Our customers who make ring gears and pinions for gearboxes keep asking for a mid-size gear shaper, and we have nothing to sell them. I want an enclosed CNC gear shaping machine for internal and external spur gears up to 350 mm pitch diameter, to ISO 1328 grade 7. It needs a stroke of at least 110 mm, with 150 strokes a minute at that length and 700 a minute on narrow gears. Roughing the coarse steel gears takes about 15 kN at the cutter. They run two shifts with cutting oil, in shops that reach 40 °C.

It has to take what they already own: 125 mm disc cutters with a 44.45 mm bore, fixtures that centre in a 190 mm bore and bolt into 14 mm T-slots, 140 mm mist extraction ducts, and a 460 V, 60 Hz three-phase supply from which we may draw 40 kW. With its doors shut, everything must stand in 5.2 x 3.6 m under a 3.2 m ceiling and weigh less than 9.5 t. Chips should leave on their own into a bin up to 850 mm high. Every guard that opens near the work must be interlocked.

We'll build 24 a year, and I want the cost of parts and labour under $190,000 each. We're an ordinary machine tool builder: turning, milling, grinding, gear cutting and sheet metal in house, plus a paint shop and an assembly hall. Around us are foundries of every kind, forges, heat treaters, moulders, extruders, stampers, and the usual catalogue suppliers.

**Design reasoning**

**What the cut asks for**

The worst cut is 15 kN along the stroke. With a 125 mm cutter, a 350 mm external gear needs (350 + 125) / 2 = 237.5 mm between centres, and a 350 mm internal gear needs 112.5 mm. Long strokes need oil or power. Short ones need low moving mass and a fast command.

**Design decisions**

1. **The column feeds; the work stays put.** A feeding table would have to carry its worm drives and chip outlet along. With a moving column, chips fall through a fixed hole. The price is a heavier slide, estimated at 2,550 kg with its head. The column travels 495 mm, from 370 mm on one side of the table's axis to 125 mm past it. Internal gears are cut past the axis, so the cutter feeds and backs off in the same direction for both kinds. At full travel, the 526 mm table clears the back of the column's arch by 17 mm.

2. **Plain ways under the column.** Roller rails would fit faster, but this slow feed doesn't need their speed, and broad lined ways damp better. Two hardened ways, 110 x 45 mm, carry the column on 2 mm PTFE liners. The pressure is 25 kN / (2 x 110 x 955 mm) = 0.12 N/mm². The cut lifts the column about 8 mm ahead of the slide's front edge, so keepers run under the ways. A taper gib takes up side play.

3. **Oil does the stroking; a small crank commands it.** A crank driving the spindle through the same link would need 15 kN x 262/150 x 35 mm = 0.92 kN m. Here it moves only a spool inside the spindle, and 12 N m x 3 x 0.9 = 32 N m is available. The spindle follows the spool.
   - The piston is 120 mm, with rods of 105 mm below and 88 mm above. At 70 bar the net downward force is 7 x π/4 x (105² - 88²) = 18.0 kN.
   - The link gives 125.7 to 127.6 mm of stroke. Moving its fulcrum 50 mm shifts the stroke by 42 mm, which fills the spindle's 170 mm of travel.
   - Each millimetre of stroke takes 5.23 cm³ of oil. Running 700 strokes at 110 mm would need 403 l/min, or 47 kW at 70 bar, which is more than the whole supply. A 63 cm³ pump at 1,760 rpm gives 111 l/min, or 12.9 kW, from a 15 kW motor.

4. **The spindle turns through two flats.** The cutter must rotate while it strokes. A nitrided guide on the spindle slides in an iron sleeve that turns with the worm wheel. Oil pockets carry the flats, so there is no sliding contact in normal running.

5. **Backlash is removed where it reaches the tooth.** One plain worm on the table, with 0.2 mm of backlash at 192 mm radius, could show as 0.18 mm on a 350 mm gear. Two worms, each with its own servomotor, are braced against each other. The cutter's single 80:1 worm has a dual-lead thread set to 0.04 mm, which is 0.016 mm at the cutter's pitch circle. Moving it 1 mm with shims takes up another 0.02 mm.

6. **Only the saddle backs off.** Moving the whole column 0.45 mm within 150° of crank at 700 strokes a minute would put peaks of about 18 kN through the ball screw on every stroke. Instead the saddle tilts on two pivots. A cam 480 mm behind them drops 0.3 mm, which gives 0.4 to 0.5 mm at the cutter. The spring's 3.2 kN at 425 mm gives 1.36 kN m. That exceeds the 18.0 kN x 62.5 mm = 1.13 kN m with which the cut tries to lift the roller off the cam. The saddle's own weight about the pivots isn't in this sum; whether the 0.23 kN m left over covers it has to be worked out.

7. **Chips leave through the middle.** They fall through the 190 mm bore and a 240 mm stand pipe, which also keeps them out of the worms' oil bath. Oil washes them down a 20° chute to a magnetic chain conveyor. Chips that land outside the table leave by an opening in the bed's front bay, above the same conveyor.

8. **A curved door at the operator's side.** One flat hinged door over that opening would sweep about 1.06 m into the aisle. The curved one turns about a roof bearing and runs on two rollers. It and the sliding side door have guard locks. The enclosure's six hinged doors have coded switches.

9. **Cost favours repetition and little tooling.** All five servomotors are the same 12 N m type. The big castings are made by full mould, so 24 machines don't have to pay for permanent patterns and core boxes. Most hinged doors are the same shallow pan in different sizes.

**How the pieces are made**

- **Bed, column, head frame, saddle, table housing:** grey iron, full-mould cast. Seats that must line up are cut in one set-up where the shape allows it.
- **Infeed bracket, belt guard, pulley cover:** sand cast, with draft.
- **Spindle, cylinder, moving guide:** nitriding steel, turned, nitrided and ground.
- **Worms, spool, cam:** case-hardened steel; the worms' bearing seats, the spool's lands and the cam's bore are ground.
- **Worm wheels:** bronze, with throat and teeth milled on five axes.
- **Enclosure walls, doors and hood:** 2.5 mm sheet, laser cut, bent, welded and painted. Windows are 6 mm polycarbonate.
- **Bought:** motors, ball screw, bearings, belts, pump, valves, filters, control, hinges and latches.

**Order of assembly**

1. Level the bed and bolt on the ways. Build the table unit aside and lower it in.
2. Slide the column on from the rear, then fit the ball screw, bracket and infeed motor.
3. Bolt on the head frame and fit the camshaft.
4. Build the saddle aside with cylinder, spindle, worm wheel and spool, then hang it on its pivots.
5. Add follower, linkage, gearbox, belts, covers and manifold.
6. Fit tray, walls, doors and hood.
7. Place the cabinet, power unit and coolant unit; connect, flush and cut a test gear.

**Check against the brief**

- **350 mm gears, internal and external:** met; 112.5 of 125 mm and 237.5 of 370 mm are used.
- **ISO 1328 grade 7:** to be tested on cut gears.
- **Stroke of 110 mm:** met, at least 125 mm.
- **150 a minute at 110 mm:** met on pump flow, 193 a minute.
- **700 a minute:** the crank is rated for 800, and pump flow limits the stroke to 30 mm at 700 and 26 mm at 800. How well the spindle follows at that rate is to be tested.
- **15 kN:** 18.0 kN at standstill; losses at speed are to be tested.
- **Two shifts at 40 °C:** to be tested. The cabinet has a chiller and the oil a cooler, but nearly all of the pump's 12.9 kW can end as heat in the oil, and the cooler's rating isn't given. That heat balance must be worked out before release, and so must the lives of the bearings, worm gears and stroke parts.
- **Cutters, fixtures, ducts:** met, with a 44.44 mm arbor, 190 mm bore, 14 mm T-slots and 140 mm stubs.
- **Supply:** 460 V is met. The 35 kW rating assumes that the servomotors don't all run at full power together, so the draw is to be tested.
- **Space:** met, 4.65 x 3.19 m and 2.905 m high.
- **Mass:** met, 8.4 t.
- **Bin:** met; the outlet is 970 mm above the floor.
- **Interlocks:** fitted to all eight enclosure doors; the safety circuit is to be tested.
- **24 a year:** the processes suit it, but the shop hours for two machines a month still have to be added up.
- **$190,000:** not costed; parts and labour must be priced before the machine is released. Equal motors, full-mould castings and repeated door pans serve it.

I accept some awkward service. Changing the cutter belt means propping the saddle and drawing one pivot back about 85 mm. The cam belt needs the camshaft drawn forward. A loose prop could slip and let the saddle fall or swing onto the fitter, so safe service of these two belts is a need that the design misses. Before the machine is released for building, it must get a support, bolted to the head frame, that holds the saddle while a pivot or the camshaft is drawn. Still to be worked out are where it bears on the saddle, how it carries the saddle's weight and the spring's 3.2 kN, and how it leaves the back-off free. The model doesn't have this support. Stroke length is set by hand, and the cutter worm is adjusted with shims. The keepers' screws are reached through plugged ports in the bed.

design.py (build123d, millimetres) builds the pieces and their assembly, and ends with product, the parts list, where each made piece names the folder of its shop programs. Its other words: bodies: what moves as one, the first standing still; joins: how the copies of a body hold; joints: a tree, each at 0 in the pose drawn; stops: copies that meet at the end of a range; loops: pins that close a linkage; couples: gears, screws, belts and cables; followers: pushed along until they touch; springs: their two ends; cables: drawn only; order: each copy with the way it comes from, and how far; show: about six seconds of the product at work; along: threaded on before the wire is fixed; yearly: how many are made in a year; spec: the ratings, loads, sizes and flows of such a product; drives: what moves each axis; tools: tool points with their payload; fills: oil, gas, sand, potting or vacuum in a vessel, not drawn; tolerances: datums, sizes and fits that matter, by piece. Part 1 of 10:

FILE: design.py
"""Enclosed vertical CNC gear shaper with a hydraulic stroke: 400 mm pitch diameter, 125 mm stroke."""
import functools
from collections import namedtuple
from math import acos, asin, atan2, cos, degrees, hypot, pi, radians, sin, sqrt, tan

from build123d import *


# The origin is on the floor under the table's axis. The table end is +x, the operator stands at +y.
X, Y, Z = Vector(1, 0, 0), Vector(0, 1, 0), Vector(0, 0, 1)
BOTH = (1, -1)
HERE = Location()
CUT = Mode.SUBTRACT
SHEET, PLATE = 2.5, 3
K5 = 0.012  # a shaft's interference in a rolling bearing
BOND_GAP = 0.025  # the cutter worm's far journal slides into its bearing, in a blind bore, with retaining compound
PILOT_PLAY, G7 = 0.1, 0.06  # the mean play of H7/f7 on pilots of 200 to 340, and of the table bearing in its housing
EDGE = 1  # the chamfer on turned corners
SHIM, CAP_GAP = 1, 0.4  # DIN 988 rings are picked at assembly; a cap that clamps a bearing stands off its housing
GLAND_SIZE = {2: (1.6, 2.65), 3: (2.4, 4.15)}  # an O-ring's groove by its cord: depth, width
LEAD_IN = (1.5, 4)  # the cone at the mouth of a bore that an O-ring enters: wide, long
LIP_SEAL, DOWEL = (24, 40, 7), (12, 50, 20)  # the dowel: across, long, depth in the lower piece
Pipe = namedtuple("Pipe", "d pitch length flats bore")  # ISO 228 threads, with the fitting's hexagon and bore
G18, G14 = Pipe(9.73, 0.907, 8, 14, 5), Pipe(13.16, 1.337, 12, 19, 8)
G12, G1, G2 = Pipe(20.96, 1.814, 14, 27, 14), Pipe(33.25, 2.309, 18, 41, 24), Pipe(59.61, 2.309, 24, 70, 48)
CARTRIDGE = Pipe(19.05, 1.588, 9, 24, 12.7)  # cartridge 08

# ---- Bed and ways
BED_X, BED_HALF, BED_Z, BED_WALL = (-1410, 190), 570, (25, 745), 28
FOOT_HALF, FOOT_TOP = 630, 85
LEVEL_X, LEVEL_Y, PAD_FLOOR = (-1330, -850, -370, 110), 600, 15
BAY_X, BAY_HALF, BAY_Z = 480, 430, 400
RIM, GUTTER_Z, DECK_Z, TROUGH_X, TROUGH_HALF = 25, 700, 545, -640, 312
GUTTER_END, GUTTER_PORT_X = (184, 64, 8), -45
BED_RIBS = (-1396, -1020, -654, -345, 176)
CHUTE_X, CHUTE_HALF, CHUTE_Z, CHUTE_SLOPE = (-330, 335), 160, 228, 20
BED_COVER_X, BED_COVER_Z, BED_COVER = (-150, -840), 320, (300, 220)
DUCT_X, DUCT_Z, DUCT = (-1400, 100), 520, (80, 120)
BRACKET_X = (90, -435, -1100)
WAY_X, WAY_Y, WAY_TOP, WAY_SEAT = (-1330, 220), (320, 430), 790, 408
LINER, GIB, KEEPER = 2, 14, 25
GIB_TAPER, GIB_PROUD, GIB_WASHER = 0.01, (1, 15), (10.5, 28, 4)  # the gib stands so far out at its thin and its thick end
WAY_PLUG, WAY_SCREW_SUNK, KEEPER_SCREW_Y, KEY_PORT_X = 4, 17, 480, (-250, -840)
DATUM, PAD, WIPER = 8, 8, 6
OIL_GROOVE, OIL_ZIGZAG, OIL_FEED_X, GALLERY_Y, GALLERY_Z = (3, 0.8), 90, 270, 412, 868
STOP_Y, STOP = 200, (50, 70, 38)

# ---- Infeed
PARKED, CENTRE_MIN, CENTRE_MAX = 355, -125, 370  # from the table's axis to the cutter's
INFEED = (PARKED - CENTRE_MAX, PARKED - CENTRE_MIN)
BALL_Z, BALL_D, BALL_LEAD, BALL_X = 900, 40, 10, (-1400, -808)
INFEED_PLATE_X, INFEED_MOTOR_AT, INFEED_BELT_X = (-1465, -1450), (190, 998), -1492
INFEED_FOOT_X, INFEED_FOOT, INFEED_BOSS, INFEED_NECK_Z, THRUST_SPIGOT = (BALL_X[0], -1275), (250, 40), 132, 794, 5
THRUST_BEARING, THRUST_SHOULDER = (30, 62, 16), 54
THRUST_NUT, SOCKET_ROOM = (30, 45, 16), (66, 10)
BELT_GUARD_DEPTH, BELT_GUARD_WALL, BELT_GUARD_BEVEL, BELT_GUARD_DRAFT = 172, 5, 13, 1.5
BELT_GUARD = [(300, 760, 32), (300, 1045, 40), (190, 1104, 60), (-10, 1056, 200), (-162, 1036, 42), (-140, 915, 60), (-42, 760, 32)]  # y, z, radius
BELT_GUARD_LUGS, BELT_GUARD_LUG, BELT_GUARD_SEAT = ((316, 820), (316, 990), (-118, 842)), (30, 10), 8  # y, z; wide, thick; under the screw's head
LUG_SHOULDER = 7  # the seat ends this far beyond the screw
BELT_BOSS_AT, BELT_BOSS = (160, 940), (116, 4)  # across, high

# ---- Worm gears, belts and servomotors
MODULE, WORM_D, WORM_LENGTH, WHEEL_FACE, BACKLASH = 4, 56, 88, 36, 0.2
TABLE_TEETH, HEAD_TEETH = 96, 80
DUPLEX, HEAD_BACKLASH = 0.125, 0.04  # the cutter worm's flanks lead so much more and less than the wheel's pitch: 1 mm along its axis takes up 0.02
SHAFT_END, KEY = 24, (8, 7, 25)  # keyed shaft 24
BELT_PITCH, BELT_WIDTH, BELT_BACK, PULLEY_WIDTH, PULLEY_FLANGE = 8, 30, 2.6, 32, 3.5
CUTTER_PULLEY = 40  # teeth; the belt's own teeth, 3.4 high, pass the saddle's pivot by 9
TAKE_UP = 6  # the travel in the slots that tighten a belt
SERVO, SERVO_LENGTH, SERVO_FLANGE, SERVO_CIRCLE = 130, 235, 14, 145  # servo 130

# ---- Table and work
TABLE_D, TABLE_TOP, TABLE_BORE = 526, 875, 190
TABLE_WORM_Z, TABLE_WORM_SPAN, TABLE_WORM_END, WORM_BOX_TOP = 700, 180, 240, 770
TABLE_BEARING, TABLE_BEARING_Z = (325, 450, 50), 765
HOUSING_D, HOUSING_TOP, HOUSING_FOOT, LANTERN = 510, 812, 35, 100
HOUSING_BASE, WORM_BOX, PLUG_PAD_X, PLUG_Y = (600, 590), 140, 262, 55
STAND_PIPE, STAND_PIPE_TOP, BATH_D, BATH_NECK_Z, TABLE_WHEEL_BORE = (240, 262), 730, 400, 645, 290
T_SLOT = (14, 14, 24, 24)  # T-slot 14: throat and its depth, head room and its floor
RISER_TOP, SLOT_PLATE_TOP, T_SLOTS = 955, 1000, 8
POT_D, POT_BORE, POT_TOP, POT_FLOOR, T_NUT_R = 434, 310, 1160, 25, 140
STRAP, STRAP_CIRCLE, STRAP_HEEL, STRAP_SINK, STRAP_EYE = ((-30, 20), 25, 18), 394, 10, 16, (5, -20)  # the eye: across, x
DRIVE_PIN_R, WORK_PLAY = 167, 0.02  # the pin stands in the work's tooling hole and takes the table's torque
WORK_D, WORK_Z, WORK_MODULE, WORK_TEETH, CUTTER_TEETH = 360, (1102, 1162), 5, 56, 25  # the work stands proud of the pot, so the straps bear on it

# ---- Column and head: x is counted from the cutter's axis
COLUMN_X, COLUMN_HALF, COLUMN_TOP, CAST_WALL = (-930, 85), 520, 1290, 25
ARCH_X, ARCH_HALF, ARCH_TOP, SHOE_TOP = -405, 400, 1245, 850
SLIDE_X = (-900, 55)
PEG, PEG_AT = (16, 30), ((40, 1120), (-10, 965))  # two pegs carry the cutter spanner: across, long; x, z
FRAME_X, FRAME_HALF, FRAME_TOP, FRAME_FOOT = (-760, 90), 440, 1990, 45
HEAD_COVER_X, HEAD_COVER_Z = (-400, -70), (1395, 1745)
BACK_COVER_HALF, BACK_COVER_Z = 275, (1365, 1925)
SADDLE_HALF, SADDLE_FLAT, SADDLE_Z, SADDLE_WAIST = 210, 115, (1325, 2020), 1570
NOSE_X, NOSE_HALF, BLEND = (-110, 98), 150, 10
PIVOT_Z, WORM_BOX_X, HEAD_BOX, WORM_BOSS_Y, WORM_BOSS_D = 1850, (110, 260), 165, -190, 210
HEAD_WORM_SPAN, SHIM_PACK, WORM_TAKE_UP, CUTTER_MOTOR_X, CUTTER_BELT_Y = (-137, 116), 2, 5, -312, -244  # more shims push the worm on
THRUST_DISC, DISC_RECESS, DISC_SEAT = 12, 2, 16.5  # thick, the depth of both recesses, and the one for the screw's tip across
SPINDLE_D, SPINDLE_Z, SPINDLE_TRAVEL, PILOT_D, DRIVE_SLOT = 105, (1296, 2140), 170, 62, (12.7, 4)  # the nose stands 126 to 296 over the slot plate
ADAPTER_FLANGE, ADAPTER_SHANK, ADAPTER_REACH = (104, 16), 65, 72  # to the cutter's back: the longest with which the cutter passes over the straps
CUTTER_HEIGHT, ARBOR_D, DRIVE_KEY_X = 30, 44.44, (38, 51.5)
DRIVE_KEY_Z = (-ADAPTER_FLANGE[1], DRIVE_SLOT[1] - 0.2)
PISTON_D, PISTON_Z, TAIL_D, SPOOL_D, ROD_D = 120, (1615, 1660), 88, 36, 20
VALVE_Z, FEED_EDGE, FEED_Z, DRAIN_Z = (1520, 1690), 1606, 1428, 1680
SAG, HEADROOM = 2, 5  # with the oil off the spindle rests on the spool's ring, so far under neutral and under the cover
GROMMET, GROMMET_AT = (50, 60, 66), ((0, FEED_Z), (0, PIVOT_Z), (150, 1560), (150, PIVOT_Z))  # bore, hole, lip; y, z in the back cover
CYLINDER_D, CYLINDER_Z, COVER_TOP, DRAIN_BORE, SPOOL_TOP = 160, (1305, 1674), 1698, 44, 1785
COVER_RING_Z, BACK_UP = CYLINDER_Z[1] - 5, 1.4  # the cover's O-ring, and the width of the back-up ring above it
BACK_UP_Z, BACK_UP_BORE = COVER_RING_Z + GLAND_SIZE[2][1] / 2, PISTON_D - 2 * GLAND_SIZE[2][0]
CYLINDER_FLOOR, LAND_TOP, FEED_BELT = PISTON_Z[0] - SPINDLE_TRAVEL - 1, FEED_Z - 14, (152, (1360, 1445))
POCKET_Z, POCKET_D, POCKET_DEPTH, LEAK_D, LEAK_Z = (1352, 1386), 80, 2, 138, ((1338, 1343), (1394, 1399))
OIL_FILM, POCKET_ORIFICE = 0.03, 0.25  # each pocket passes 0.18 l/min and stands at about half the supply
PISTON_SEAL, ROD_SEAL, ROD_WIPER = (110, PISTON_D, (1632, 1642)), (SPINDLE_D, 117, (1322, 1332)), (SPINDLE_D, 113, (1309, 1315))
GUIDE_D, GUIDE_FLATS, GUIDE_Z, GUIDE_SEAT = 144, 110, (1890, 2110), 70
GUIDE_BORE, GUIDE_KEY, GUIDE_KEY_DEPTHS, GUIDE_THREAD = (152, GUIDE_FLATS, 20), (20, 12, 100), (7.5, 4.9), (65, 2)
GUIDE_FEED_Z, GUIDE_JET_Z, GUIDE_POCKET, GUIDE_POCKET_X = 1945, 1915, (24, 184, 1.5), 24
HUB_LEAK, HUB_DRAIN_SLANT = (276, (1984, 1994)), 22  # the groove that unloads the hub seal
ROD_THREAD, ROD_STUD, SPOOL_THREAD, ARBOR_THREAD = (16, 1.5), 22, (20, 1), (36, 1.5)
WHEEL_HUB, WHEEL_BORE, WHEEL_FOOT, WHEEL_ROOM, RING_FLANGE, WHEEL_END_PLAY = 250, 200, 1770, 340, 18, 0.15
PIVOT_D, PIVOT_FLANGE, PIVOT_BOSS, PIVOT_BUSH = 75, (120, 14), (60, 25), (45, 55, 34)
PIVOT_JOURNAL = PIVOT_BUSH[0] - 0.08  # the bush closes by 0.04 as it is pressed in
CRANK_Y, CRANK_Z, CRANK_THROW, FULCRUM_Y, FULCRUM_TRAVEL = -112, 2234, 35, -262, 50
LINK_BRACKET_X, LINK_FOOT_TOP, LIFT_X = (-135, -65), 2015, -27
LINK_FOOT_X, LINK_FOOT_Y, CRANK_BEARING_X, CRANK_FACE_X, CRANK_D = (-185, 5), (-400, -220), (-85, -127), -30, 140
CRANK_SLOT, CRANK_SLOT_END, SWIVEL, SWIVEL_PIN = (36, -38, 50, -50), -22, 36, 20  # the T-slot: throat and its floor, head room and its floor
SWIVEL_END, SWIVEL_GROOVE, FULCRUM_SLIDE, CRANK_CAP_T = -34, (15, 6.5), (48, (-50, 32)), 4  # the groove's root and width
CRANK_PIN_END, CRANK_SLIDE, CRANK_GALLERY_X, LINK_BUSH = CRANK_SLOT[3] + 2, 44, -81, 12
STROKE_MOTOR_AT, GEARBOX_FOOT, GEARBOX_TOP, GEARBOX_AXIS_Z = (-70, 330), FRAME_TOP + 2, 2107, 2047
CRANK_BELT_X, CAM_BELT_X, STROKE_SCREW_AT = -159, -196, (-48, -17.5, -44)
CAM_Y, CAM_Z = 285, 1545
CAM_X, CAM_D, CAM_WIDTH, CAM_DROP, CAM_ARC = -480, 80, 36, 0.3, 150  # the drop gives 0.45 of relief at the cutter
CAM_SEAT, CAM_KEY, CAM_KEY_DEPTHS, CAMSHAFT_D = 48, (14, 9, 28), (5.5, 3.8), 60  # keyed shaft 48
CAM_BEARING, CAM_SHOULDER, CAM_WALL_X, CAM_WALL = (40, 80, 28), 70, CAM_X - CAM_WIDTH / 2 - 5, 35
CAM_FRONT_X, CAM_FLOAT = 56, 0.3  # the front bearing, and the end play of the shaft between both
FOLLOWER, FOLLOWER_STUD = (80, 35), (30, 1.5, 63, 31)  # NUKR 80: across, wide; its stud's thread, length and plain part
FOLLOWER_X, FOLLOWER_Y, FOLLOWER_Z, FOLLOWER_END_Z = (CAM_X + FOLLOWER[1] / 2 + 1, NOSE_X[0]), (40, 130), (1332, 1555), (1415, 1500)
SPRING_AT, SPRING_D, SPRING_WIRE, SPRING_COILS, SPRING_LENGTH, SPRING_FREE = (-425, 360), 60, 10, 5, 120, 140  # 3.2 kN as fitted
SPRING_BOSS, SPRING_LUG = 15, (60, 20)
GUARD_Z = (1998, 2435)
GUARD_DOOR_Y, GUARD_DOOR_Z, GUARD_DOOR_GAP = (-100, 88), (2025, 2420), 1
COOLANT_X, COOLANT_Y, COOLANT_Z, NOZZLE_Y = 135, 482, (1352, 1432), (220, 185)
MANIFOLD_AT, MANIFOLD = (-640, 540, 1620), (140, 170, 120)
PRESSURE_Z, TANK_Z, GAUGE_Y, LIFT_PORT_Y = -45, -104, -62, 50  # the manifold's galleries

# ---- Enclosure
REAR_X, FRONT_X, LEFT_Y, RIGHT_Y, CHEEK_Y = -1410, 915, -680, 720, 358
TRAY_Z, TRAY_CORNER_X, WALL_FOOT, SEAM_Z, ROOF_Z = (745, 880), 155, 845, 1980, 2810
LEAN, FRONT_LEAN, HOOD_LAP, CHEEK_X = 220, 255, 85, (640, 505)
REAR_GUARD_X, REAR_GUARD_Y, REAR_GUARD_Z = -1470, (-655, 712), (752, 1345)
HOSE_WINDOW_Y, HOSE_WINDOW_Z = (120, 660), (1115, 1275)
DOOR_AXIS, DOOR_R, DOOR_TOP_R, DOOR_Z = (-45, 20), 680, 465, (765, 2785)
DOOR_SHUT, DOOR_ARC, DOOR_SWING, STILE, ROLLER_D = 115, 103, 75, 20, 32
CATCH_NOTCH, STOP_BAR = ((-STILE, STILE / 2), (-6, 54)), (10, 25, 50)  # the notch lets the keeper be seen and welded
LEVER_Z, LEVER_TURN, LEVER_LUG, LEVER_SQUARE, LATCH_HOLE = 1190, 90, 30, 8, 16.2
HOOK_Z, HOOK_HALF, HOOK_BARB, HOOK_REACH, HOOK_PLAY = (-32, -28), 10, 12, 68, 0.7
LEVER_SPANS = {"work door": (-LEVER_TURN, 0), "side door": (0, LEVER_TURN)}  # a lever hangs down when its door is free, and lies level when it is latched
DOOR_WINDOW_ARC, DOOR_WINDOW_Z, WINDOW_BAR = (-63, -13), (1020, 1840), 25
SIDE_DOOR_X, SIDE_DOOR_Z, SIDE_DOOR_Y, SIDE_DOOR_SLIDE = (-320, 610), (900, 1895), (-665, -647), 800
SIDE_WINDOW, INSPECTION_WINDOW = (550, 775, 70), (390, 550, 60)
PAN, OPENS, OVERLAP = 12, 100, 20  # hinged doors: depth, swing, cover over the opening
SWITCH, SWITCH_AT, TONGUE = (12, 1, 22), (16, -0.5, -150), (24, 10, 3)  # the hinged doors' switches: thread, pitch, reach; off the opening's edge, y, z
PANE, PANE_HOLE, PANE_LAP, GASKET, GASKET_GAP, DOOR_SEAL = 6, 7, 30, 2, 1.7, (10, 11)
CURTAIN_T, CURTAIN_GAP, CURTAIN_SCREW_Y, CORNER_GAP = 3, 2.6, 95, 0.2
NUT_PLATE, WELD_NUTS = (112, 46, 10), {6: (11, 5, 8, 0.9, 20), 8: (14, 19, 10.5, 1.1, 24), 12: (19, 10, 14.8, 1.4, 28)}  # across flats, high, the pilot across and high, the round base
ROOF_RIBS, ROOF_RIB_Y = {"Long": (-600, 1150), "Short": (530, 790)}, -665  # x and length, either side of the door's bearing
LIFTING_PAD, WELD_LUG = (80, 20), (30, 60)  # square, thick
ENTRY_X, ENTRY_Y, TABLE_ENTRY_X, TABLE_CABLE_Z = -1437, (270, 520), (-660, -600), 760
TABLE_ENTRY_WIDTH, GUARD_ENTRY_WIDTH = 140, 24
ENTRY_CABLES = {"left table motor": (14, 290), "right table motor": (14, 315), "left table encoder": (8, 340), "right table encoder": (8, 360),
                "rear limit": (5, 420), "front limit": (5, 432), "infeed motor": (14, 455), "infeed encoder": (8, 480), "earth": (5, 500)}  # across, y
TABLE_CABLES = {"right table motor": 20, "left table motor": -20, "right table encoder": 50, "left table encoder": -50}  # y
STUB_D, STUB_LENGTH, TUBE_WALL = 140, 95, 2

# ---- Cabinet and console
CAB_X, CAB_Y, CAB_Z = (-1795, -265), (985, 1575), (100, 2070)
CONSOLE_X, CONSOLE_Z, CONSOLE_KNEE, CONSOLE_SLOPE = -30, (1050, 1980), 1352, 12
BUTTON_BODY = (-45, (20, -14), (22, 0))  # from the contact block to the panel
TOP_BOX_X, TOP_BOX_Y, TOP_BOX_TOP = (-1515, -510), (1040, 1515), 2460
LOUVRE, LOUVRES, LOUVRE_PITCH, LOUVRE_PLATE, LOUVRE_SHEET = (180, 18, 8), 9, 27, (220, 300), 1.5
WIREWAY, WIREWAY_Z, ARM_Z, ARM_LENGTH = 105, 1732, 1790, 400
CAB_DECK, FOOT, FOOT_WALL, BEACON_POLE = 5, 60, 4, 310
TEE_BAR, LOWER_LATCH = (88, 15, (28, 42)), 340  # long, wide, off the door; under the console door's middle
DOOR_RIB_X = (125, 535)  # two tubes behind the door that carries the chiller
WIRE_DUCT, WIRE_DUCT_Y, WIRE_SLOT_PITCH = (580, 60, 60), (197, -110, -430), 40
TRANSFORMER_LEADS = ((300, 300), (305, 240), (355, 268))  # where they pass the roof: along the chassis, and off it
BOARD, BOARD_HOLES, STANDOFF = (160, 100, 1.6), (148, 88), 12
BOARD_TERMINALS = {"supply": (-56, -43), "valves": (-22, -43), "sensors": (36, -43), "commands": (-22, 43), "signals": (36, 43)}

# ---- Hydraulic power unit
SKID_X, SKID_Y, SKID_Z, SKID_SHEET = (-3700, -2205), (-330, 780), (CAB_Z[0], 140), 5
OIL_X, OIL_Y, OIL_TOP, LID = (-3570, -2395), (-320, 70), 960, 30
PUMP_Y, PUMP_FLANGE_X, PUMP_INLET_X, BEARER = 440, -2950, -2500, (50, 25)
MOTOR_FEET_X, MOTOR_FEET = PUMP_FLANGE_X - 235, 254  # IEC 160L feet
PUMP_FLANGE, PUMP_CIRCLE, PUMP_SPIGOT = (350, 20), 300, (250, 5)  # IEC 160 B5
PUMP_KEYS = {42: 12, 32: 10}  # keyed shafts: a key's width by its shaft
SUCTION_FLANGE, FILTER_FLANGE, FLANGE_T, VENT_X, VENT_Z = 140, (220, 80), 14, 104, 257
OIL_WALL, RETURN_D, RETURN_Y, RETURN_END, STRAINER_THREAD = 4, 60, -180, (-3350, 300), (87.88, 2.309)  # the thread is G3
COOLER_BASE_X, COOLER_PUMP_X, COOLER_PUMP_Z, GAUGE_CENTRES = (-615, 255), (-580, -470), (25, 135), 254
STAY, STAY_PIN, STAY_AT = (28, 5), (8, 6), ((200, 12), (215, -45))  # wide, thick; the pins' shoulder; their y, z from the lid's hinge

# ---- Coolant tank and chip conveyor
TANK_X, TANK_Y, TANK_TOP, SUMP_X, SUMP_END = (-1150, 560), (-1200, -700), 210, 215, 450
PUMP_PLATE_X, PUMP_PLATE_T, TREAD_X, COOLANT_PUMP_AT = (-1150, -820), 8, (-600, 235), (-935, -880)
TREAD_BEARER, TREAD_BEARER_X = (20, 30), (-390, -15, 360)
CONVEYOR_X, CONVEYOR_HALF, CONVEYOR_Z = (330, 500), 70, 93
TAIL_Y, KNEE_Y, INCLINE, INCLINE_LENGTH, SPROCKET_R = 330, -565, 63, 1370, 43
POST, POST_Y, POST_TOP, BRACE_Z = 30, -1040, 930, 410
SCREEN_X, KNEE_R, CHAIN_TAKE_UP = -560, 220, 12
SLIDER, CLEAT, SHAFT_HOLE = 2, (50, 14, 10), 34  # the shafts pass through their holes with the keys in
CHAIN_TRACK, CHAIN_TRACK_X, TRACK_SHORT, CHAIN_PINS = 50, 10, 85, (32, 4.4)  # off the centre line, off the middle, short of each shaft; the pins' length and size
HEAD_SHAFT_KEYS = (0, 130)  # under the sprocket and in the gear motor


# ================================================================ Places
def seat(at, way=Z, across=None):
    """A place whose z points along way, and whose x along across."""
    return Location(Plane(origin=at, z_dir=way, x_dir=across or (Y if abs(Vector(way).X) > 0.9 else X)))


def polar(r, angle):
    return r * cos(radians(angle)), r * sin(radians(angle))


def middle(span):
    return (span[0] + span[1]) / 2


def size(span):
    return span[1] - span[0]


def about(centre, width):
    return centre - width / 2, centre + width / 2


def within(span, margin):
    return span[0] + margin, span[1] - margin


def spread(span, n):
    return [span[0] + size(span) * k / (n - 1) for k in range(n)]


def spot(place, *point):
    """Where a point of a placed piece lies in the machine."""
    return (place * Pos(*(point or (0, 0, 0)))).position


def heading(place, way=Z):
    return spot(place, *way) - spot(place)


def row(way, points, frame=HERE):
    return [frame * seat(p, way) for p in points]


def ring(frame, circle, n, z=0, start=0, way=Z):
    return row(way, [(*polar(circle / 2, start + 360 * k / n), z) for k in range(n)], frame)


def grid(frames, a, b, z):
    """The corners of a rectangle a x b (two places if one side is 0), on each frame."""
    return [p for f in frames for p in row(Z, sorted({(i * a / 2, j * b / 2, z) for i in BOTH for j in BOTH}), f)]


HEAD = Pos(-PARKED, 0, 0)
LEVELS = [Pos(x, s * LEVEL_Y, 0) for s in BOTH for x in LEVEL_X]
WAYS = [seat((middle(WAY_X), 0, BED_Z[1]), Z, X * s) for s in BOTH]
WAY_PLUGS = row(Z, [(x, s * 362, WAY_TOP) for s in BOTH for x in spread(within(WAY_X, 50), 8)])
SLIDES = [HEAD * seat((middle(SLIDE_X), 0, BED_Z[1]), Z, X * s) for s in BOTH]
WIPERS, WIPER_PLATES = ([HEAD * seat((x + e * out, 0, WAY_TOP), X * s, Y * s) for x, e in zip(COLUMN_X, (-1, 1)) for s in BOTH] for out in (WIPER / 2, WIPER + PLATE / 2))
LUG_X = (COLUMN_X[0], COLUMN_X[0] + 40)
STOPS = [Pos(x - PARKED + run + e * STOP[0] / 2, STOP_Y, BED_Z[1]) for x, run, e in zip(LUG_X, INFEED, (-1, 1))]
LIMITS = [Pos(x - PARKED + run + e * 10, STOP_Y + STOP[1] / 2 + 33, BED_Z[1]) for x, run, e in zip(LUG_X, INFEED, (-1, 1))]  # they sense the lug 5 before its stops
BED_COVERS = [seat((x, s * BED_HALF, BED_COVER_Z), Y * s) for s in BOTH for x in BED_COVER_X]
GUTTER_ENDS = [seat((BED_X[0], s * 476, 712), -X) for s in BOTH]
DUCTS = [seat((middle(DUCT_X), s * BED_HALF, DUCT_Z), Y * s) for s in BOTH]
DUCT_INLET = Pos(-60, BED_HALF + DUCT[0] / 2, DUCT_Z + DUCT[1] / 2)
BRACKETS = [seat((x, s * BED_HALF, TRAY_Z[0]), Z, X * s) for s in BOTH for x in BRACKET_X]
LUBE_PUMP = seat((BED_X[0], -300, 640), -X)
LUBE_HEAD, LUBE_OUTLET, LUBE_GLAND = seat((-38, -26, 72), -X), seat((58, 20, 72), X), seat((122, 0, 200), X)  # on the pump
LUBE_VALVES = seat((BED_X[0], -290, 450), -X)
GUTTER_PORTS = [end * seat((GUTTER_PORT_X, -5, GUTTER_END[2]), Z, -Y) for end in GUTTER_ENDS]  # the right one is plugged
DRAIN_PIPE = GUTTER_PORTS[1]
BED_BOX = seat((BED_X[0], 400, 500), -X, Z)

BALL_SCREW = seat((BALL_X[0], 0, BALL_Z), X)
BALL_NUT = HEAD * seat((COLUMN_X[0], 0, BALL_Z), -X)
INFEED_MOTOR = seat((INFEED_PLATE_X[1], *INFEED_MOTOR_AT), -X, Z)
INFEED_PLATE = seat((INFEED_PLATE_X[1], 0, BALL_Z), -X, Vector(0, INFEED_MOTOR_AT[0], INFEED_MOTOR_AT[1] - BALL_Z))  # x toward the motor
SCREW_COVER = BALL_SCREW * Pos(0, 0, THRUST_SPIGOT)

TABLE_WORM_Y = (MODULE * TABLE_TEETH + WORM_D) / 2
TABLE_WORMS = [seat((0, s * TABLE_WORM_Y, TABLE_WORM_Z), X, Y * s) for s in BOTH]
WORM_BEARING, CAP_SPIGOT = (35, 72, 17), 8
TABLE_BOX = TABLE_WORM_SPAN + WORM_BEARING[2] + CAP_SPIGOT
TABLE_MOTORS = [w * Pos(0, 0, -TABLE_BOX - LANTERN) * Rot(0, 0, 180) for w in TABLE_WORMS]
HEAD_WORM_X = (MODULE * HEAD_TEETH + WORM_D) / 2
HEAD_WORM = HEAD * seat((HEAD_WORM_X, 0, PIVOT_Z), Y, X)
WORM_CAPS = [w * Pos(0, 0, TABLE_BOX) for w in TABLE_WORMS]
WORM_MOUTHS = [w * seat((0, 0, s * TABLE_BOX), Z * s) for w in TABLE_WORMS for s in BOTH]
RETAINER = HEAD_WORM * seat((0, 0, -SADDLE_HALF), -Z)
WORM_BEARINGS = [w * Pos(0, 0, z) for w, span in zip(TABLE_WORMS + [HEAD_WORM], 2 * [about(0, 2 * TABLE_WORM_SPAN)] + [HEAD_WORM_SPAN])
                 for z in (span[0] - WORM_BEARING[2], span[1])]
WORM_SHIMS = [c * Pos(0, 0, -CAP_SPIGOT) for c in WORM_CAPS] + [WORM_BEARINGS[4] * Pos(0, 0, -z - SHIM) for z in range(0, SHIM_PACK, SHIM)]
T_NUTS = [Rot(0, 0, 90 * k) * Pos(T_NUT_R, 0, SLOT_PLATE_TOP) for k in range(4)]
STRAP_HOLES = [Rot(0, 0, a) * Pos(STRAP_CIRCLE / 2, 0, POT_TOP) for a in range(45, 360, 90)]  # x points outward
STRAPS = STRAP_HOLES[1::2]
DRIVE_PIN = Pos(0, DRIVE_PIN_R, WORK_Z[0])

PIVOTS = [HEAD * seat((0, s * FRAME_HALF, PIVOT_Z), Y * s) for s in BOTH]
CUTTER_MOTOR = HEAD * seat((CUTTER_MOTOR_X, -SADDLE_HALF, PIVOT_Z), -Y, -X)
STROKE_MOTOR = HEAD * seat((*STROKE_MOTOR_AT, GEARBOX_TOP), -Z, Y)
GEARBOX = HEAD * Pos(*STROKE_MOTOR_AT, GEARBOX_FOOT)
SERVOS = [INFEED_MOTOR, *TABLE_MOTORS, CUTTER_MOTOR, STROKE_MOTOR]

# The cutter is parked: fulcrum down, crank at the top of the stroke, where it stands square to the link.
FULCRUM_Z = CRANK_Z - FULCRUM_TRAVEL / 2
LINK_SWING = degrees(asin(CRANK_THROW / hypot(CRANK_Y - FULCRUM_Y, CRANK_Z - FULCRUM_Z)))
LINK_ANGLE = degrees(atan2(CRANK_Z - FULCRUM_Z, CRANK_Y - FULCRUM_Y)) + LINK_SWING
LINK_WAY = Vector(0, *polar(1, LINK_ANGLE))
PIN_Z = FULCRUM_Z - FULCRUM_Y * tan(radians(LINK_ANGLE))
CRANK = HEAD * seat((0, CRANK_Y, CRANK_Z), X, X.cross(LINK_WAY))
CRANK_STOPS = row(Z, [(x + s * (CRANK_SLIDE + 10.5) / 2, 0, CRANK_SLOT[3]) for x, s in ((CRANK_THROW, 1), (0, -1))], CRANK)  # screws' heads end the slide's travel
CRANK_LOCK = CRANK * seat((CRANK_THROW / 2, 40.97, -44), Y)  # the slide covers the lock and the oil hole at every throw
CRANK_OIL_WAY = Vector(CRANK_THROW / 2, 0, CRANK_SLOT[3] - CRANK_GALLERY_X)
LINK = HEAD * seat((0, 0, PIN_Z), X, -LINK_WAY)
FULCRUM = HEAD * seat((0, FULCRUM_Y, FULCRUM_Z), X)
SWIVELS = [seat(p, X, LINK_WAY) for p in (spot(CRANK, CRANK_THROW, 0, 0), spot(FULCRUM))]
RAIL = HEAD * seat((LINK_BRACKET_X[1], FULCRUM_Y, CRANK_Z + 5), X)
LIFT = HEAD * Pos(LIFT_X, FULCRUM_Y, LINK_FOOT_TOP)
LIFT_BOLTS = grid([LIFT], 0, 62, 0)
CAM = HEAD * seat((0, CAM_Y, CAM_Z), X, Vector(0, *polar(1, 180 + LINK_SWING)))  # x: the middle of the relief
CAM_ROLLER = HEAD * seat((FOLLOWER_X[0], CAM_Y, CAM_Z - (CAM_D + FOLLOWER[0]) / 2), -X)
SPRING = HEAD * Pos(*SPRING_AT, COLUMN_TOP + CAST_WALL + SPRING_BOSS)
THRUST_DISCS = [WORM_BEARINGS[5] * Pos(0, 0, WORM_BEARING[2]), SPRING * Pos(0, 0, SPRING_LENGTH - DISC_RECESS)]
WORM_BORE_END = HEAD_WORM_SPAN[1] + WORM_BEARING[2] + THRUST_DISC + WORM_TAKE_UP
SPRING_NUT = HEAD * Pos(*SPRING_AT, FOLLOWER_END_Z[1])
GUARD_HINGE = HEAD * seat((SADDLE_HALF, GUARD_DOOR_Y[1], middle(GUARD_DOOR_Z)), Z, -Y)  # x across the door, y outward
GUARD_KNOB = GUARD_HINGE * seat((size(GUARD_DOOR_Y) - 22, 0, size(GUARD_DOOR_Z) / 2 - 32), Y)
HEAD_COVER = HEAD * seat((middle(HEAD_COVER_X), FRAME_HALF, middle(HEAD_COVER_Z)), Y)
HEAD_KNOBS = [HEAD_COVER * Pos(125, s * 163, 5) for s in BOTH]
DISTRIBUTORS = [HEAD * seat((-125, FRAME_HALF, 1905), Y), HEAD * seat((COLUMN_X[0], 0, 1090), -X)]
CAM_FLANGE = HEAD * seat((FRAME_X[1], CAM_Y, CAM_Z), X)
CRANK_CAP = HEAD * seat((LINK_BRACKET_X[0], CRANK_Y, CRANK_Z), -X)
NOSE = HEAD * Pos(0, 0, SPINDLE_Z[0])
DRIVE_KEY = NOSE * seat((DRIVE_KEY_X[0], 0, -ADAPTER_FLANGE[1] / 2), X, Z)
BACK_COVER = HEAD * seat((FRAME_X[0], 0, middle(BACK_COVER_Z)), -X)
GROMMETS = row(-X, [(FRAME_X[0], y, z) for y, z in GROMMET_AT], HEAD)
HEAD_TOWER = HEAD * Pos(-305, 160, FRAME_TOP)
COVER_BACK = -235
COVER_FEET = [HEAD * seat((COVER_BACK, y, FRAME_TOP), Z, -X) for y in (-350, -100, 365)]
HEADER = HEAD * Pos(COOLANT_X, COOLANT_Y, COOLANT_Z[0])
NOZZLES = [HEAD * seat((COOLANT_X, y, z), -Y, way) for y, z, way in zip(NOZZLE_Y, COOLANT_Z, (Vector(0.5, 0, -1), -Z))]
PEGS = row(Y, [(x, COLUMN_HALF, z) for x, z in PEG_AT], HEAD)
PIPE_CLAMPS = [HEAD * Pos(x, COOLANT_Y, COLUMN_TOP) for x in (-90, -430)]

# Pulleys and keys have z along the shaft and x toward the key.
SCREW_PULLEY = BALL_SCREW * Pos(0, 0, INFEED_BELT_X - BALL_X[0])
MOTOR_PULLEY = INFEED_MOTOR * Pos(0, 0, INFEED_PLATE_X[1] - INFEED_BELT_X)
HEAD_PULLEYS = [HEAD_WORM * Pos(0, 0, CUTTER_BELT_Y), CUTTER_MOTOR * Pos(0, 0, -SADDLE_HALF - CUTTER_BELT_Y),
                CRANK * Pos(0, 0, CRANK_BELT_X),
                *[HEAD * seat((x, STROKE_MOTOR_AT[1], GEARBOX_AXIS_Z), X, Z) for x in (CRANK_BELT_X, CAM_BELT_X)],
                CAM * Pos(0, 0, CAM_BELT_X)]
CAM_HUB = CAM * Pos(0, 0, CAM_X)

# A wall is the outer face of a sheet: its outward normal, and its distance from the origin along that.
Wall = namedtuple("Wall", "out at")


def wall(out, point):
    out = Vector(out).normalized()
    return Wall(out, out.dot(Vector(point) if isinstance(point, (tuple, Vector)) else Vector(point, point, point)))


def inside(w, by=SHEET):
    return Wall(w.out, w.at - by)


def leaning(w, lean):
    """The hood's wall above w, drawn in by lean at the roof."""
    return wall(w.out * (ROOF_Z - SEAM_Z) + Z * lean, w.out * w.at + Z * SEAM_Z)


REAR, FRONT = wall(-X, REAR_X), wall(X, FRONT_X - PLATE)
LEFT, RIGHT, CHEEK = wall(-Y, LEFT_Y + PLATE), wall(Y, RIGHT_Y - PLATE), wall(Y, CHEEK_Y - PLATE)
ROOF = wall(Z, ROOF_Z)
JAMB = wall((*polar(1, DOOR_SHUT - 90), 0), (*DOOR_AXIS, 0))
HOOD_LEFT, HOOD_FRONT = inside(LEFT), leaning(inside(FRONT), FRONT_LEAN)
HOOD_REAR, HOOD_RIGHT, HOOD_CHEEK = (leaning(inside(w), LEAN) for w in (REAR, RIGHT, CHEEK))
CHEEK_END = Vector(CHEEK_X[0], CHEEK.at, SEAM_Z)
CHEEK_RETURN = Vector(polar(1, 250))
HOOD_RETURN = wall(CHEEK_RETURN.cross(Vector(size(CHEEK_X), -LEAN, ROOF_Z - SEAM_Z)), CHEEK_END)
STUBS = [seat((-305, -HOOD_LEFT.at, 2112), -Y), Pos(-1075, -140, ROOF_Z)]
RIBS = row(Y, [(x, ROOF_RIB_Y, ROOF_Z - SHEET - POST / 2) for x, _ in ROOF_RIBS.values()])
DRUM = Pos(*DOOR_AXIS, 0) * Rot(0, 0, DOOR_SHUT - DOOR_SWING)  # the work door stands open; x is its leading edge
STILE_R = sqrt((DOOR_R - SHEET) ** 2 - STILE ** 2) - STILE / 2
CONE_GAP = SHEET * sin(atan2(DOOR_R - DOOR_TOP_R, DOOR_Z[1] - SEAM_Z))  # the square edge of the door's cone opens to the outside, for its weld
DOOR_CONE = Vector(DOOR_R, SEAM_Z + CONE_GAP), Vector(DOOR_TOP_R, DOOR_Z[1])
STILES = [DRUM * Rot(0, 0, a) * Pos(STILE_R, e * STILE / 2, DOOR_Z[0]) for a, e in ((0, -1), (-DOOR_ARC, 1))]
TRACK_Z = (TRAY_Z[0] + PLATE, TRAY_Z[0] + PLATE + STILE)
TRACK_R, TRACK_ARC = round(STILE_R - STILE - 1.5, 1), (-DOOR_ARC - 1, DOOR_SWING + 1)
DOOR_ROLLERS = [s * seat((-STILE / 2, 0, TRACK_Z[1] + ROLLER_D / 2 - DOOR_Z[0]), -X) for s in STILES]
DOOR_STOP = DRUM * Rot(0, 0, -DOOR_ARC) * Pos(STILE_R + 3, -STOP_BAR[1], TRACK_Z[0])
DOOR_CATCH = DRUM * Rot(0, 0, DOOR_SWING) * seat((STILE_R, 0, LEVER_Z), -Y)  # on the jamb, where the stile meets it
DOOR_BEARING = DRUM * Pos(0, 0, ROOF_Z)
WINDOW_MIDDLE = DRUM * Rot(0, 0, middle(DOOR_WINDOW_ARC)) * Pos(0, 0, middle(DOOR_WINDOW_Z))
WINDOW_HALVES = [WINDOW_MIDDLE * Rot(a, 0, 0) * WINDOW_MIDDLE.inverse() * DRUM for a in (0, 180)]
WINDOW_BAR_ARC = within(DOOR_WINDOW_ARC, -1.2)
WINDOW_BARS = [DRUM * Rot(0, 0, a) * seat((DOOR_R, 0, middle(DOOR_WINDOW_Z)), X) for a in WINDOW_BAR_ARC]
SIDE_DOOR = seat((middle(SIDE_DOOR_X), SIDE_DOOR_Y[0], middle(SIDE_DOOR_Z)), -Y)
SIDE_PANE = SIDE_DOOR * Pos(-15, -22, 0)
RAIL_X = (SIDE_DOOR_X[0] - SIDE_DOOR_SLIDE, SIDE_DOOR_X[1])
DOOR_RAILS = [seat((middle(RAIL_X), -HOOD_LEFT.at, z), Z * e, X * e) for z, e in ((SIDE_DOOR_Z[0], 1), (SIDE_DOOR_Z[1] + 0.5, -1))]
LEVERS = [DRUM * Rot(0, 0, -3.5) * seat((DOOR_R, 0, LEVER_Z), X, -Z), SIDE_DOOR * seat((410, -210, 0), Z, -X)]
ROSES = [lever * Rot(0, 0, span[1]) for lever, span in zip(LEVERS, LEVER_SPANS.values())]
ROSE_NUTS = [rose * Pos(0, 0, -SHEET - 5 - hollow) for rose, hollow in zip(ROSES, (0.08, 0))]  # the work door is curved
KEEPER_DROP = HOOK_HALF + HOOK_PLAY  # a keeper's top lies so far under its lever's axis
DOOR_KEEPERS = [DOOR_CATCH * seat((STOP_BAR[2] / 2, -KEEPER_DROP - STOP_BAR[0] / 2, -SHEET), -X, Y),
                LEVERS[1] * seat((HOOK_PLAY - HOOK_REACH + STOP_BAR[0] / 2, KEEPER_DROP, HOOD_LEFT.at + SIDE_DOOR_Y[0]), -Z, -X)]
INTERLOCKS = [seat((-290, RIGHT_Y, 800), Y), seat((705, -HOOD_LEFT.at, 1800), Y)]
ACTUATORS = [DRUM * Rot(0, 0, -7.5) * seat((DOOR_R, 0, 800), X, Z), seat((SIDE_DOOR_X[1], SIDE_DOOR_Y[1] - 6.5, 1800), X, Z)]
TONGUES = [ACTUATORS[0] * seat((0, -6, 6.5), Z, -Y), ACTUATORS[1] * seat((0, 0, 8), Y, Z)]  # x is the way in which the door shuts
LOCK_SLOTS = [DRUM * Rot(0, 0, DOOR_SWING) * DRUM.inverse() * TONGUES[0], TONGUES[1]]
TABLE_ENTRY, GUARD_ENTRY = Pos(0, 0, BED_Z[1]), Pos(ENTRY_X, 0, REAR_GUARD_Z[0])
WORK_LAMP = seat((250, -HOOD_LEFT.at + SHEET + WELD_LUG[1], 2300), Y)
AIR_SET = seat((850, -LEFT.at, 1790), -Y)
WASH_PIPE = Pos(-880, LEFT_Y, 785)
WASH_INLET = WASH_PIPE * seat((-230, -22, -152), -Z)
CURTAIN = seat((REAR_GUARD_X, middle(HOSE_WINDOW_Y), middle(HOSE_WINDOW_Z)), -X, -Y)

# A hinged door has its origin on the wall at the middle of the hinge edge: x across it, y outward, z along the pin.
Door = namedtuple("Door", "copy frame width height latch hinge")


def hung(copy, at, across, out, width, height, latch, hinge):
    return Door(copy, seat(at, across.cross(out), across), width, height, latch, hinge)


def hinge_pin(kind):
    return Vector(0 if kind in FLAT_HINGES else -6.5, 6.5)


HATCH_Z = 2385
HATCH_X = REAR_X + SHEET + LEAN * (HATCH_Z - SEAM_Z) / (ROOF_Z - SEAM_Z)
REAR_HINGE_Y = (-465, 431)
DOORS = {
    "inspection door": hung("Inspection door-1", (-965, -LEFT.at, 1385), X, -Y, 615, 790, (570, 300, 0), "Long"),
    "rear door left": hung("Rear door-1", (REAR_X, REAR_HINGE_Y[0], 1655), Y, -X, 446, 560, (405, 235, 90), "Short"),
    "rear door right": hung("Rear door-2", (REAR_X, REAR_HINGE_Y[1], 1655), -Y, -X, 446, 560, (405, 235, 90), "Short"),
    "hood hatch left": hung("Hood hatch-1", (HATCH_X, REAR_HINGE_Y[0], HATCH_Z), Y, HOOD_REAR.out, 446, 720, (405, -315, -90), "Long"),
    "hood hatch right": hung("Hood hatch-2", (HATCH_X, REAR_HINGE_Y[1], HATCH_Z), -Y, HOOD_REAR.out, 446, 720, (405, -315, -90), "Long"),
    "front door": hung("Front door-1", (FRONT.at, -480, 1430), Y, X, 765, 930, (720, 0, 0), "Long"),
    "cabinet door front": hung("Cabinet door-1", (CAB_X[1] - 45, CAB_Y[1], 1085), -X, Y, 690, 1860, (645, 0, 0), "Cabinet"),
    "cabinet door rear": hung("Cabinet door-2", (CAB_X[0] + 45, CAB_Y[1], 1085), X, Y, 690, 1860, (645, 0, 0), "Cabinet"),
    "console door": hung("Console door-1", (CAB_X[1], CAB_Y[0] + 35, 580), Y, X, 520, 860, (475, -280, 0), "Long"),
}
HINGE_LENGTH = {"Short": 540, "Long": 700, "Cabinet": 1800, "Lid": 1150, "Guard": 390}
FLAT_HINGES = ("Lid", "Guard")  # both leaves lie in one plane, over the seam
LATCHES = [d.frame * seat((d.latch[0], PAN, d.latch[1]), Y, Vector(cos(radians(d.latch[2])), 0, sin(radians(d.latch[2])))) for d in DOORS.values()]
LATCHES += [DOORS["console door"].frame * seat((DOORS["console door"].latch[0], PAN, LOWER_LATCH), Y, Z)]
INSPECTION_PANE = DOORS["inspection door"].frame * seat((282, PAN, -10), Y)
PULL = DOORS["inspection door"].frame * seat((545, PAN, 0), Y, Z)
CHILLER = DOORS["cabinet door front"].frame * seat((330, PAN, 0), Y, Z)
DOOR_BLANK = DOORS["cabinet door rear"].frame * seat((330, PAN, 0), Y, Z)
DOOR_RIBS = [DOORS["cabinet door front"].frame * Pos(x, PAN - SHEET - POST / 2, -ROOF_RIBS["Long"][1] / 2) for x in DOOR_RIB_X]
# Each hinged door of the enclosure has a safety switch inside its free edge: x toward that edge, y inward, z toward the cable.
GUARDED = list(DOORS)[:6]
WING_LATCHES, TEE_LATCHES = LATCHES[:len(GUARDED)], LATCHES[len(GUARDED):]
DOOR_SWITCHES = [d.frame * seat((d.width - OVERLAP - SWITCH_AT[0], *SWITCH_AT[1:]), -Z, X) for d in map(DOORS.get, GUARDED)]

CAB_MID = middle(CAB_Y)
CAB_FEET = [Pos(x, y, 0) for x in within(CAB_X, FOOT / 2) for y in within(CAB_Y, FOOT / 2)]
EYES = [Pos(x, y, CAB_Z[1]) for x in within(CAB_X, 80) for y in within(CAB_Y, 65)]
MULLION = Pos(middle(CAB_X), CAB_Y[1] - SHEET - POST / 2, CAB_Z[0] + CAB_DECK)
BEACON = Pos(-435, 1020, CAB_Z[1])
DISPLAY = seat((CONSOLE_X, CAB_MID, 1545), X)
DESK = seat((CONSOLE_X, CAB_MID, CONSOLE_KNEE), (cos(radians(CONSOLE_SLOPE)), 0, sin(radians(CONSOLE_SLOPE))))
OPERATOR_PANEL = DESK * Pos(0, -102, 0)
STOP_BUTTON, HANDWHEEL = OPERATOR_PANEL * Pos(-208, -30, 10), OPERATOR_PANEL * Pos(-135, -22, 10)
BUTTON_PLATE = DESK * Pos(0, -247, 0)
BUTTONS = [BUTTON_PLATE * Pos(x, 0, SHEET) for x in spread((-207, 207), 4)]
PLUGS = [seat((CONSOLE_X, CAB_MID + s * 75, 1925), X) for s in BOTH]
LOUVRE_Z = 2275
LOUVRE_PLATES = [seat((TOP_BOX_X[0], CAB_MID, LOUVRE_Z), -X, -Y), *[seat((TOP_BOX_X[1], y, LOUVRE_Z), X) for y in about(middle(TOP_BOX_Y), LOUVRE_PLATE[0] + 4)],
                 *[seat((x, y, LOUVRE_Z), Y * s, X * -s) for y, s in zip(TOP_BOX_Y, (-1, 1)) for x in within(TOP_BOX_X, 285)]]
TOP_BOX_FEET = [seat((x, CAB_MID, CAB_Z[1]), Z, X * s) for x, s in zip(TOP_BOX_X, (-1, 1))]
TRANSFORMER = Pos(middle(TOP_BOX_X), CAB_MID, CAB_Z[1])
WIREWAY_ENDS = [seat((REAR_X, 570, WIREWAY_Z), -X), seat((-1700, CAB_Y[0], WIREWAY_Z), -Y)]
WIREWAY_ARM = seat((CAB_X[0], 1075, ARM_Z), -X)
WALL_GLANDS = row(-X, [(REAR_X, 547, z) for z in (1595, 1500)])

GUARD_GLANDS = row(-X, [(REAR_GUARD_X, y, z) for y, z in ((-262, 943), (-317, 943), (385, 943), (-170, 820))])
CABINET_GLANDS = row(-X, [(CAB_X[0], 1280, z) for z in (1560, 1450, 1340)])
SUPPLY_GLAND = Pos(-1640, 1085, CAB_Z[1])
BED_GLAND = seat((-1600, CAB_Y[0], 170), -Y)
ARM_END = Pos(spot(WIREWAY_ARM, 0, 0, ARM_LENGTH))
ARM_GLANDS = row(-Z, [(x, s * 24, -WIREWAY / 2) for s in BOTH for x in (30, 80, 170)], ARM_END) + row(-Y, [(x, -WIREWAY / 2, -20) for x in (150, 70)], ARM_END)
EXCHANGER = seat((CAB_X[0], 1330, 800), -X, Z)
ISOLATOR = seat(spot(DOOR_BLANK, 0, 0, SHEET) + Z * 250, Y, Z)
CHASSIS = seat((middle(CAB_X), CAB_Y[0] + SHEET + 25, 1100), Y, -X)  # x toward the rear, y up
ROOF_GLANDS = [SUPPLY_GLAND] + [Pos(p.X, p.Y, CAB_Z[1]) for x, height in TRANSFORMER_LEADS for p in [spot(CHASSIS, x, 0, height)]]
SHEET_GLANDS = WALL_GLANDS + GUARD_GLANDS + CABINET_GLANDS + [BED_GLAND]
GLANDS = SHEET_GLANDS + ROOF_GLANDS
AMPLIFIERS = [CHASSIS * Pos(120 + 110 * k, 480, 0) * Rot(0, 0, 90) for k in range(5)]
CONTROLLER = CHASSIS * Pos(-400, 480, 0) * Rot(0, 0, 90)
GEAR_RAILS = [CHASSIS * Pos(s * 370, y, 0) for y in (50, -250, -600) for s in BOTH]
WIRE_DUCTS = [CHASSIS * seat((s * (WIRE_DUCT[0] / 2 + 10), y, 0), Z, X * s) for s in BOTH for y in WIRE_DUCT_Y]  # a length through each door
INTERFACE = CHASSIS * Pos(-135, 480, STANDOFF)
STANDOFFS = [INTERFACE * Pos(x, y, -STANDOFF) for x in spread(about(0, BOARD_HOLES[0]), 3) for y in about(0, BOARD_HOLES[1])]
EARTH_STUDS = [seat((-1420, CAB_Y[0] + SHEET, 190), Y), *[DOORS[f"cabinet door {side}"].frame * seat((70, PAN - SHEET, s * 800), -Y) for side, s in zip(("front", "rear"), BOTH)],
               seat((REAR_X + SHEET, 640, 1350), X), seat((OIL_X[1], -270, 480), X), DOORS["console door"].frame * seat((70, PAN - SHEET, 370), -Y),
               seat((TOP_BOX_X[0] + SHEET, CAB_MID, CAB_Z[1] + 35), X), seat((TOP_BOX_X[0] + 60, CAB_MID, CAB_Z[1]), Z, Y)]

SKID_FLOOR = SKID_Z[0] + SKID_SHEET
SKID_FEET = [Pos(x, y, 0) for x in within(SKID_X, 150) for y in within(SKID_Y, 45)]
BEARERS = [Pos(x, 0, SKID_Z[0]) for x in about(MOTOR_FEET_X, MOTOR_FEET)]
MOTOR_PADS = grid([Pos(MOTOR_FEET_X, PUMP_Y, SKID_FLOOR)], MOTOR_FEET, MOTOR_FEET, LIFTING_PAD[1])  # they lift the motor's flange off the skid
LID_HINGE = seat((middle(OIL_X), OIL_Y[0], OIL_TOP), X, Z)
LID_TOP = OIL_TOP + LID
BREATHER, FILLER, LEVEL_SWITCH = LID_PORTS = Pos(-2455, -180, LID_TOP), Pos(-3490, -10, LID_TOP), Pos(-2515, 20, LID_TOP)
STAY_X = OIL_X[0] + SKID_SHEET + WELD_LUG[1] + STAY_PIN[1] / 2
STAY_EYE, STAY_GUIDE = (Vector(STAY_X, OIL_Y[0] - hinge_pin("Lid").Y + y, OIL_TOP + z) for y, z in STAY_AT)
STAY_SLOT = [(Vector(STAY_AT[1]) - Vector(STAY_AT[0]).rotate(Axis.Z, a)).length for a in (0, OPENS)]
LID_STAY = seat(STAY_EYE, X, STAY_GUIDE - STAY_EYE)
STAY_LUGS = [seat(p - X * (s * STAY_PIN[1] / 2), X * s) for p, s in ((STAY_EYE, -1), (STAY_GUIDE, 1))]
PUMP_Z = SKID_FLOOR + LIFTING_PAD[1] + 160
PUMP_SET = seat((PUMP_FLANGE_X, PUMP_Y, PUMP_Z), X)
SUCTION = Pos(OIL_X[1], -60, PUMP_Z)
FILTERS = [seat((x, OIL_Y[1], z), Y, -X) for x, z in ((-2650, 880), (-3000, 740))]
FILTER_CAN = seat((0, 0, 105), Y)  # on a filter
VENT_END = FILTER_CAN * Pos(VENT_X, 0, VENT_Z) * Rot(0, 168, 0) * Pos(0, 0, 66)
OIL_COOLER = Pos(-2660, 700, SKID_FLOOR)
OIL_BOX = seat((OIL_X[1], -170, 730), X, Z)
SIGHT_GAUGE = seat((OIL_X[0], -230, 750), -X, Z)
GAUGE_PORTS = grid([SIGHT_GAUGE], GAUGE_CENTRES, 0, 0)
SUCTION_MOUTH = SUCTION * seat((0, 0, 0), X)
STRAINER = SUCTION * seat((-30, 0, 0), -X)
WALL_PORTS = row(Y, [(x, OIL_Y[1], z) for x, z in ((-2860, 620), (-3480, SKID_FLOOR + 36), (-3290, 540), (-2470, 480))])
COOLER_RETURN, TANK_DRAIN, COOLER_SUCTION, CASE_DRAIN = WALL_PORTS
TANK_VENT = seat((-2800, OIL_Y[1], 850), Y)
SOCKETS = [p * Pos(0, 0, -PLATE) for p in LID_PORTS] + [p * Pos(0, 0, -OIL_WALL) for p in WALL_PORTS]
PUMP_PORTS = row(Y, [(0, 160, z) for z in (335, 400)], PUMP_SET)
FILTER_PORTS = [FILTERS[1] * seat((s * 80, 145, 105), X * s) for s in (-1, 1)]
COOLER_PORTS = row(Z, [(COOLER_PUMP_X[0] + 35, 0, COOLER_PUMP_Z[1]), (-170, 0, 480)], OIL_COOLER)
RETURN_INLET = FILTERS[0] * seat((-80, -250, 105), -X)
RETURN_PATH = [spot(FILTERS[0], 0, 0, z) for z in (-OIL_WALL, RETURN_Y - OIL_Y[1])] + [Vector(RETURN_END[0], RETURN_Y, z) for z in (spot(FILTERS[0]).Z, RETURN_END[1])]

COOLANT_PUMP = Pos(*COOLANT_PUMP_AT, TANK_TOP + PUMP_PLATE_T)
TREAD = Pos(middle(TREAD_X), middle(TANK_Y), TANK_TOP)
TREAD_BEARERS = [TREAD * Pos(x, 0, 0) for x in TREAD_BEARER_X]
CLIMB = Vector(*polar(1, 180 - INCLINE))
TAIL, KNEE = Vector(TAIL_Y, CONVEYOR_Z), Vector(KNEE_Y, CONVEYOR_Z)
CREST = KNEE + CLIMB * INCLINE_LENGTH
DROP = Vector(*polar(1, 250))
CONVEYOR_SHAFTS = [seat((middle(CONVEYOR_X), p.X, p.Y), X, Z) for p in (CREST, TAIL)]
CLEATS = [seat((x, p.X, p.Y), X * -s, (0, way.X, way.Y)) for x, s in zip(within(CONVEYOR_X, PLATE), BOTH)
          for start, way, run in ((TAIL, Vector(-1, 0), 230), (KNEE, CLIMB, 250), (KNEE, CLIMB, 1150))
          for p in [start + way * run + way.cross(Z) * (CONVEYOR_HALF - SLIDER - CLEAT[1] / 2)]]
CONVEYOR_BEARINGS = [seat((x, p.X, p.Y), X * s) for p, x, s in ((CREST, CONVEYOR_X[0], -1), (TAIL, CONVEYOR_X[0], -1), (TAIL, CONVEYOR_X[1], 1))]
GEARMOTOR = seat((CONVEYOR_X[1], CREST.X, CREST.Y), X, Z)
POSTS = [Pos(x, POST_Y, PLATE) for x in within(CONVEYOR_X, -POST / 2)]
FLANGE_BEARINGS = CONVEYOR_BEARINGS + [DOOR_BEARING]
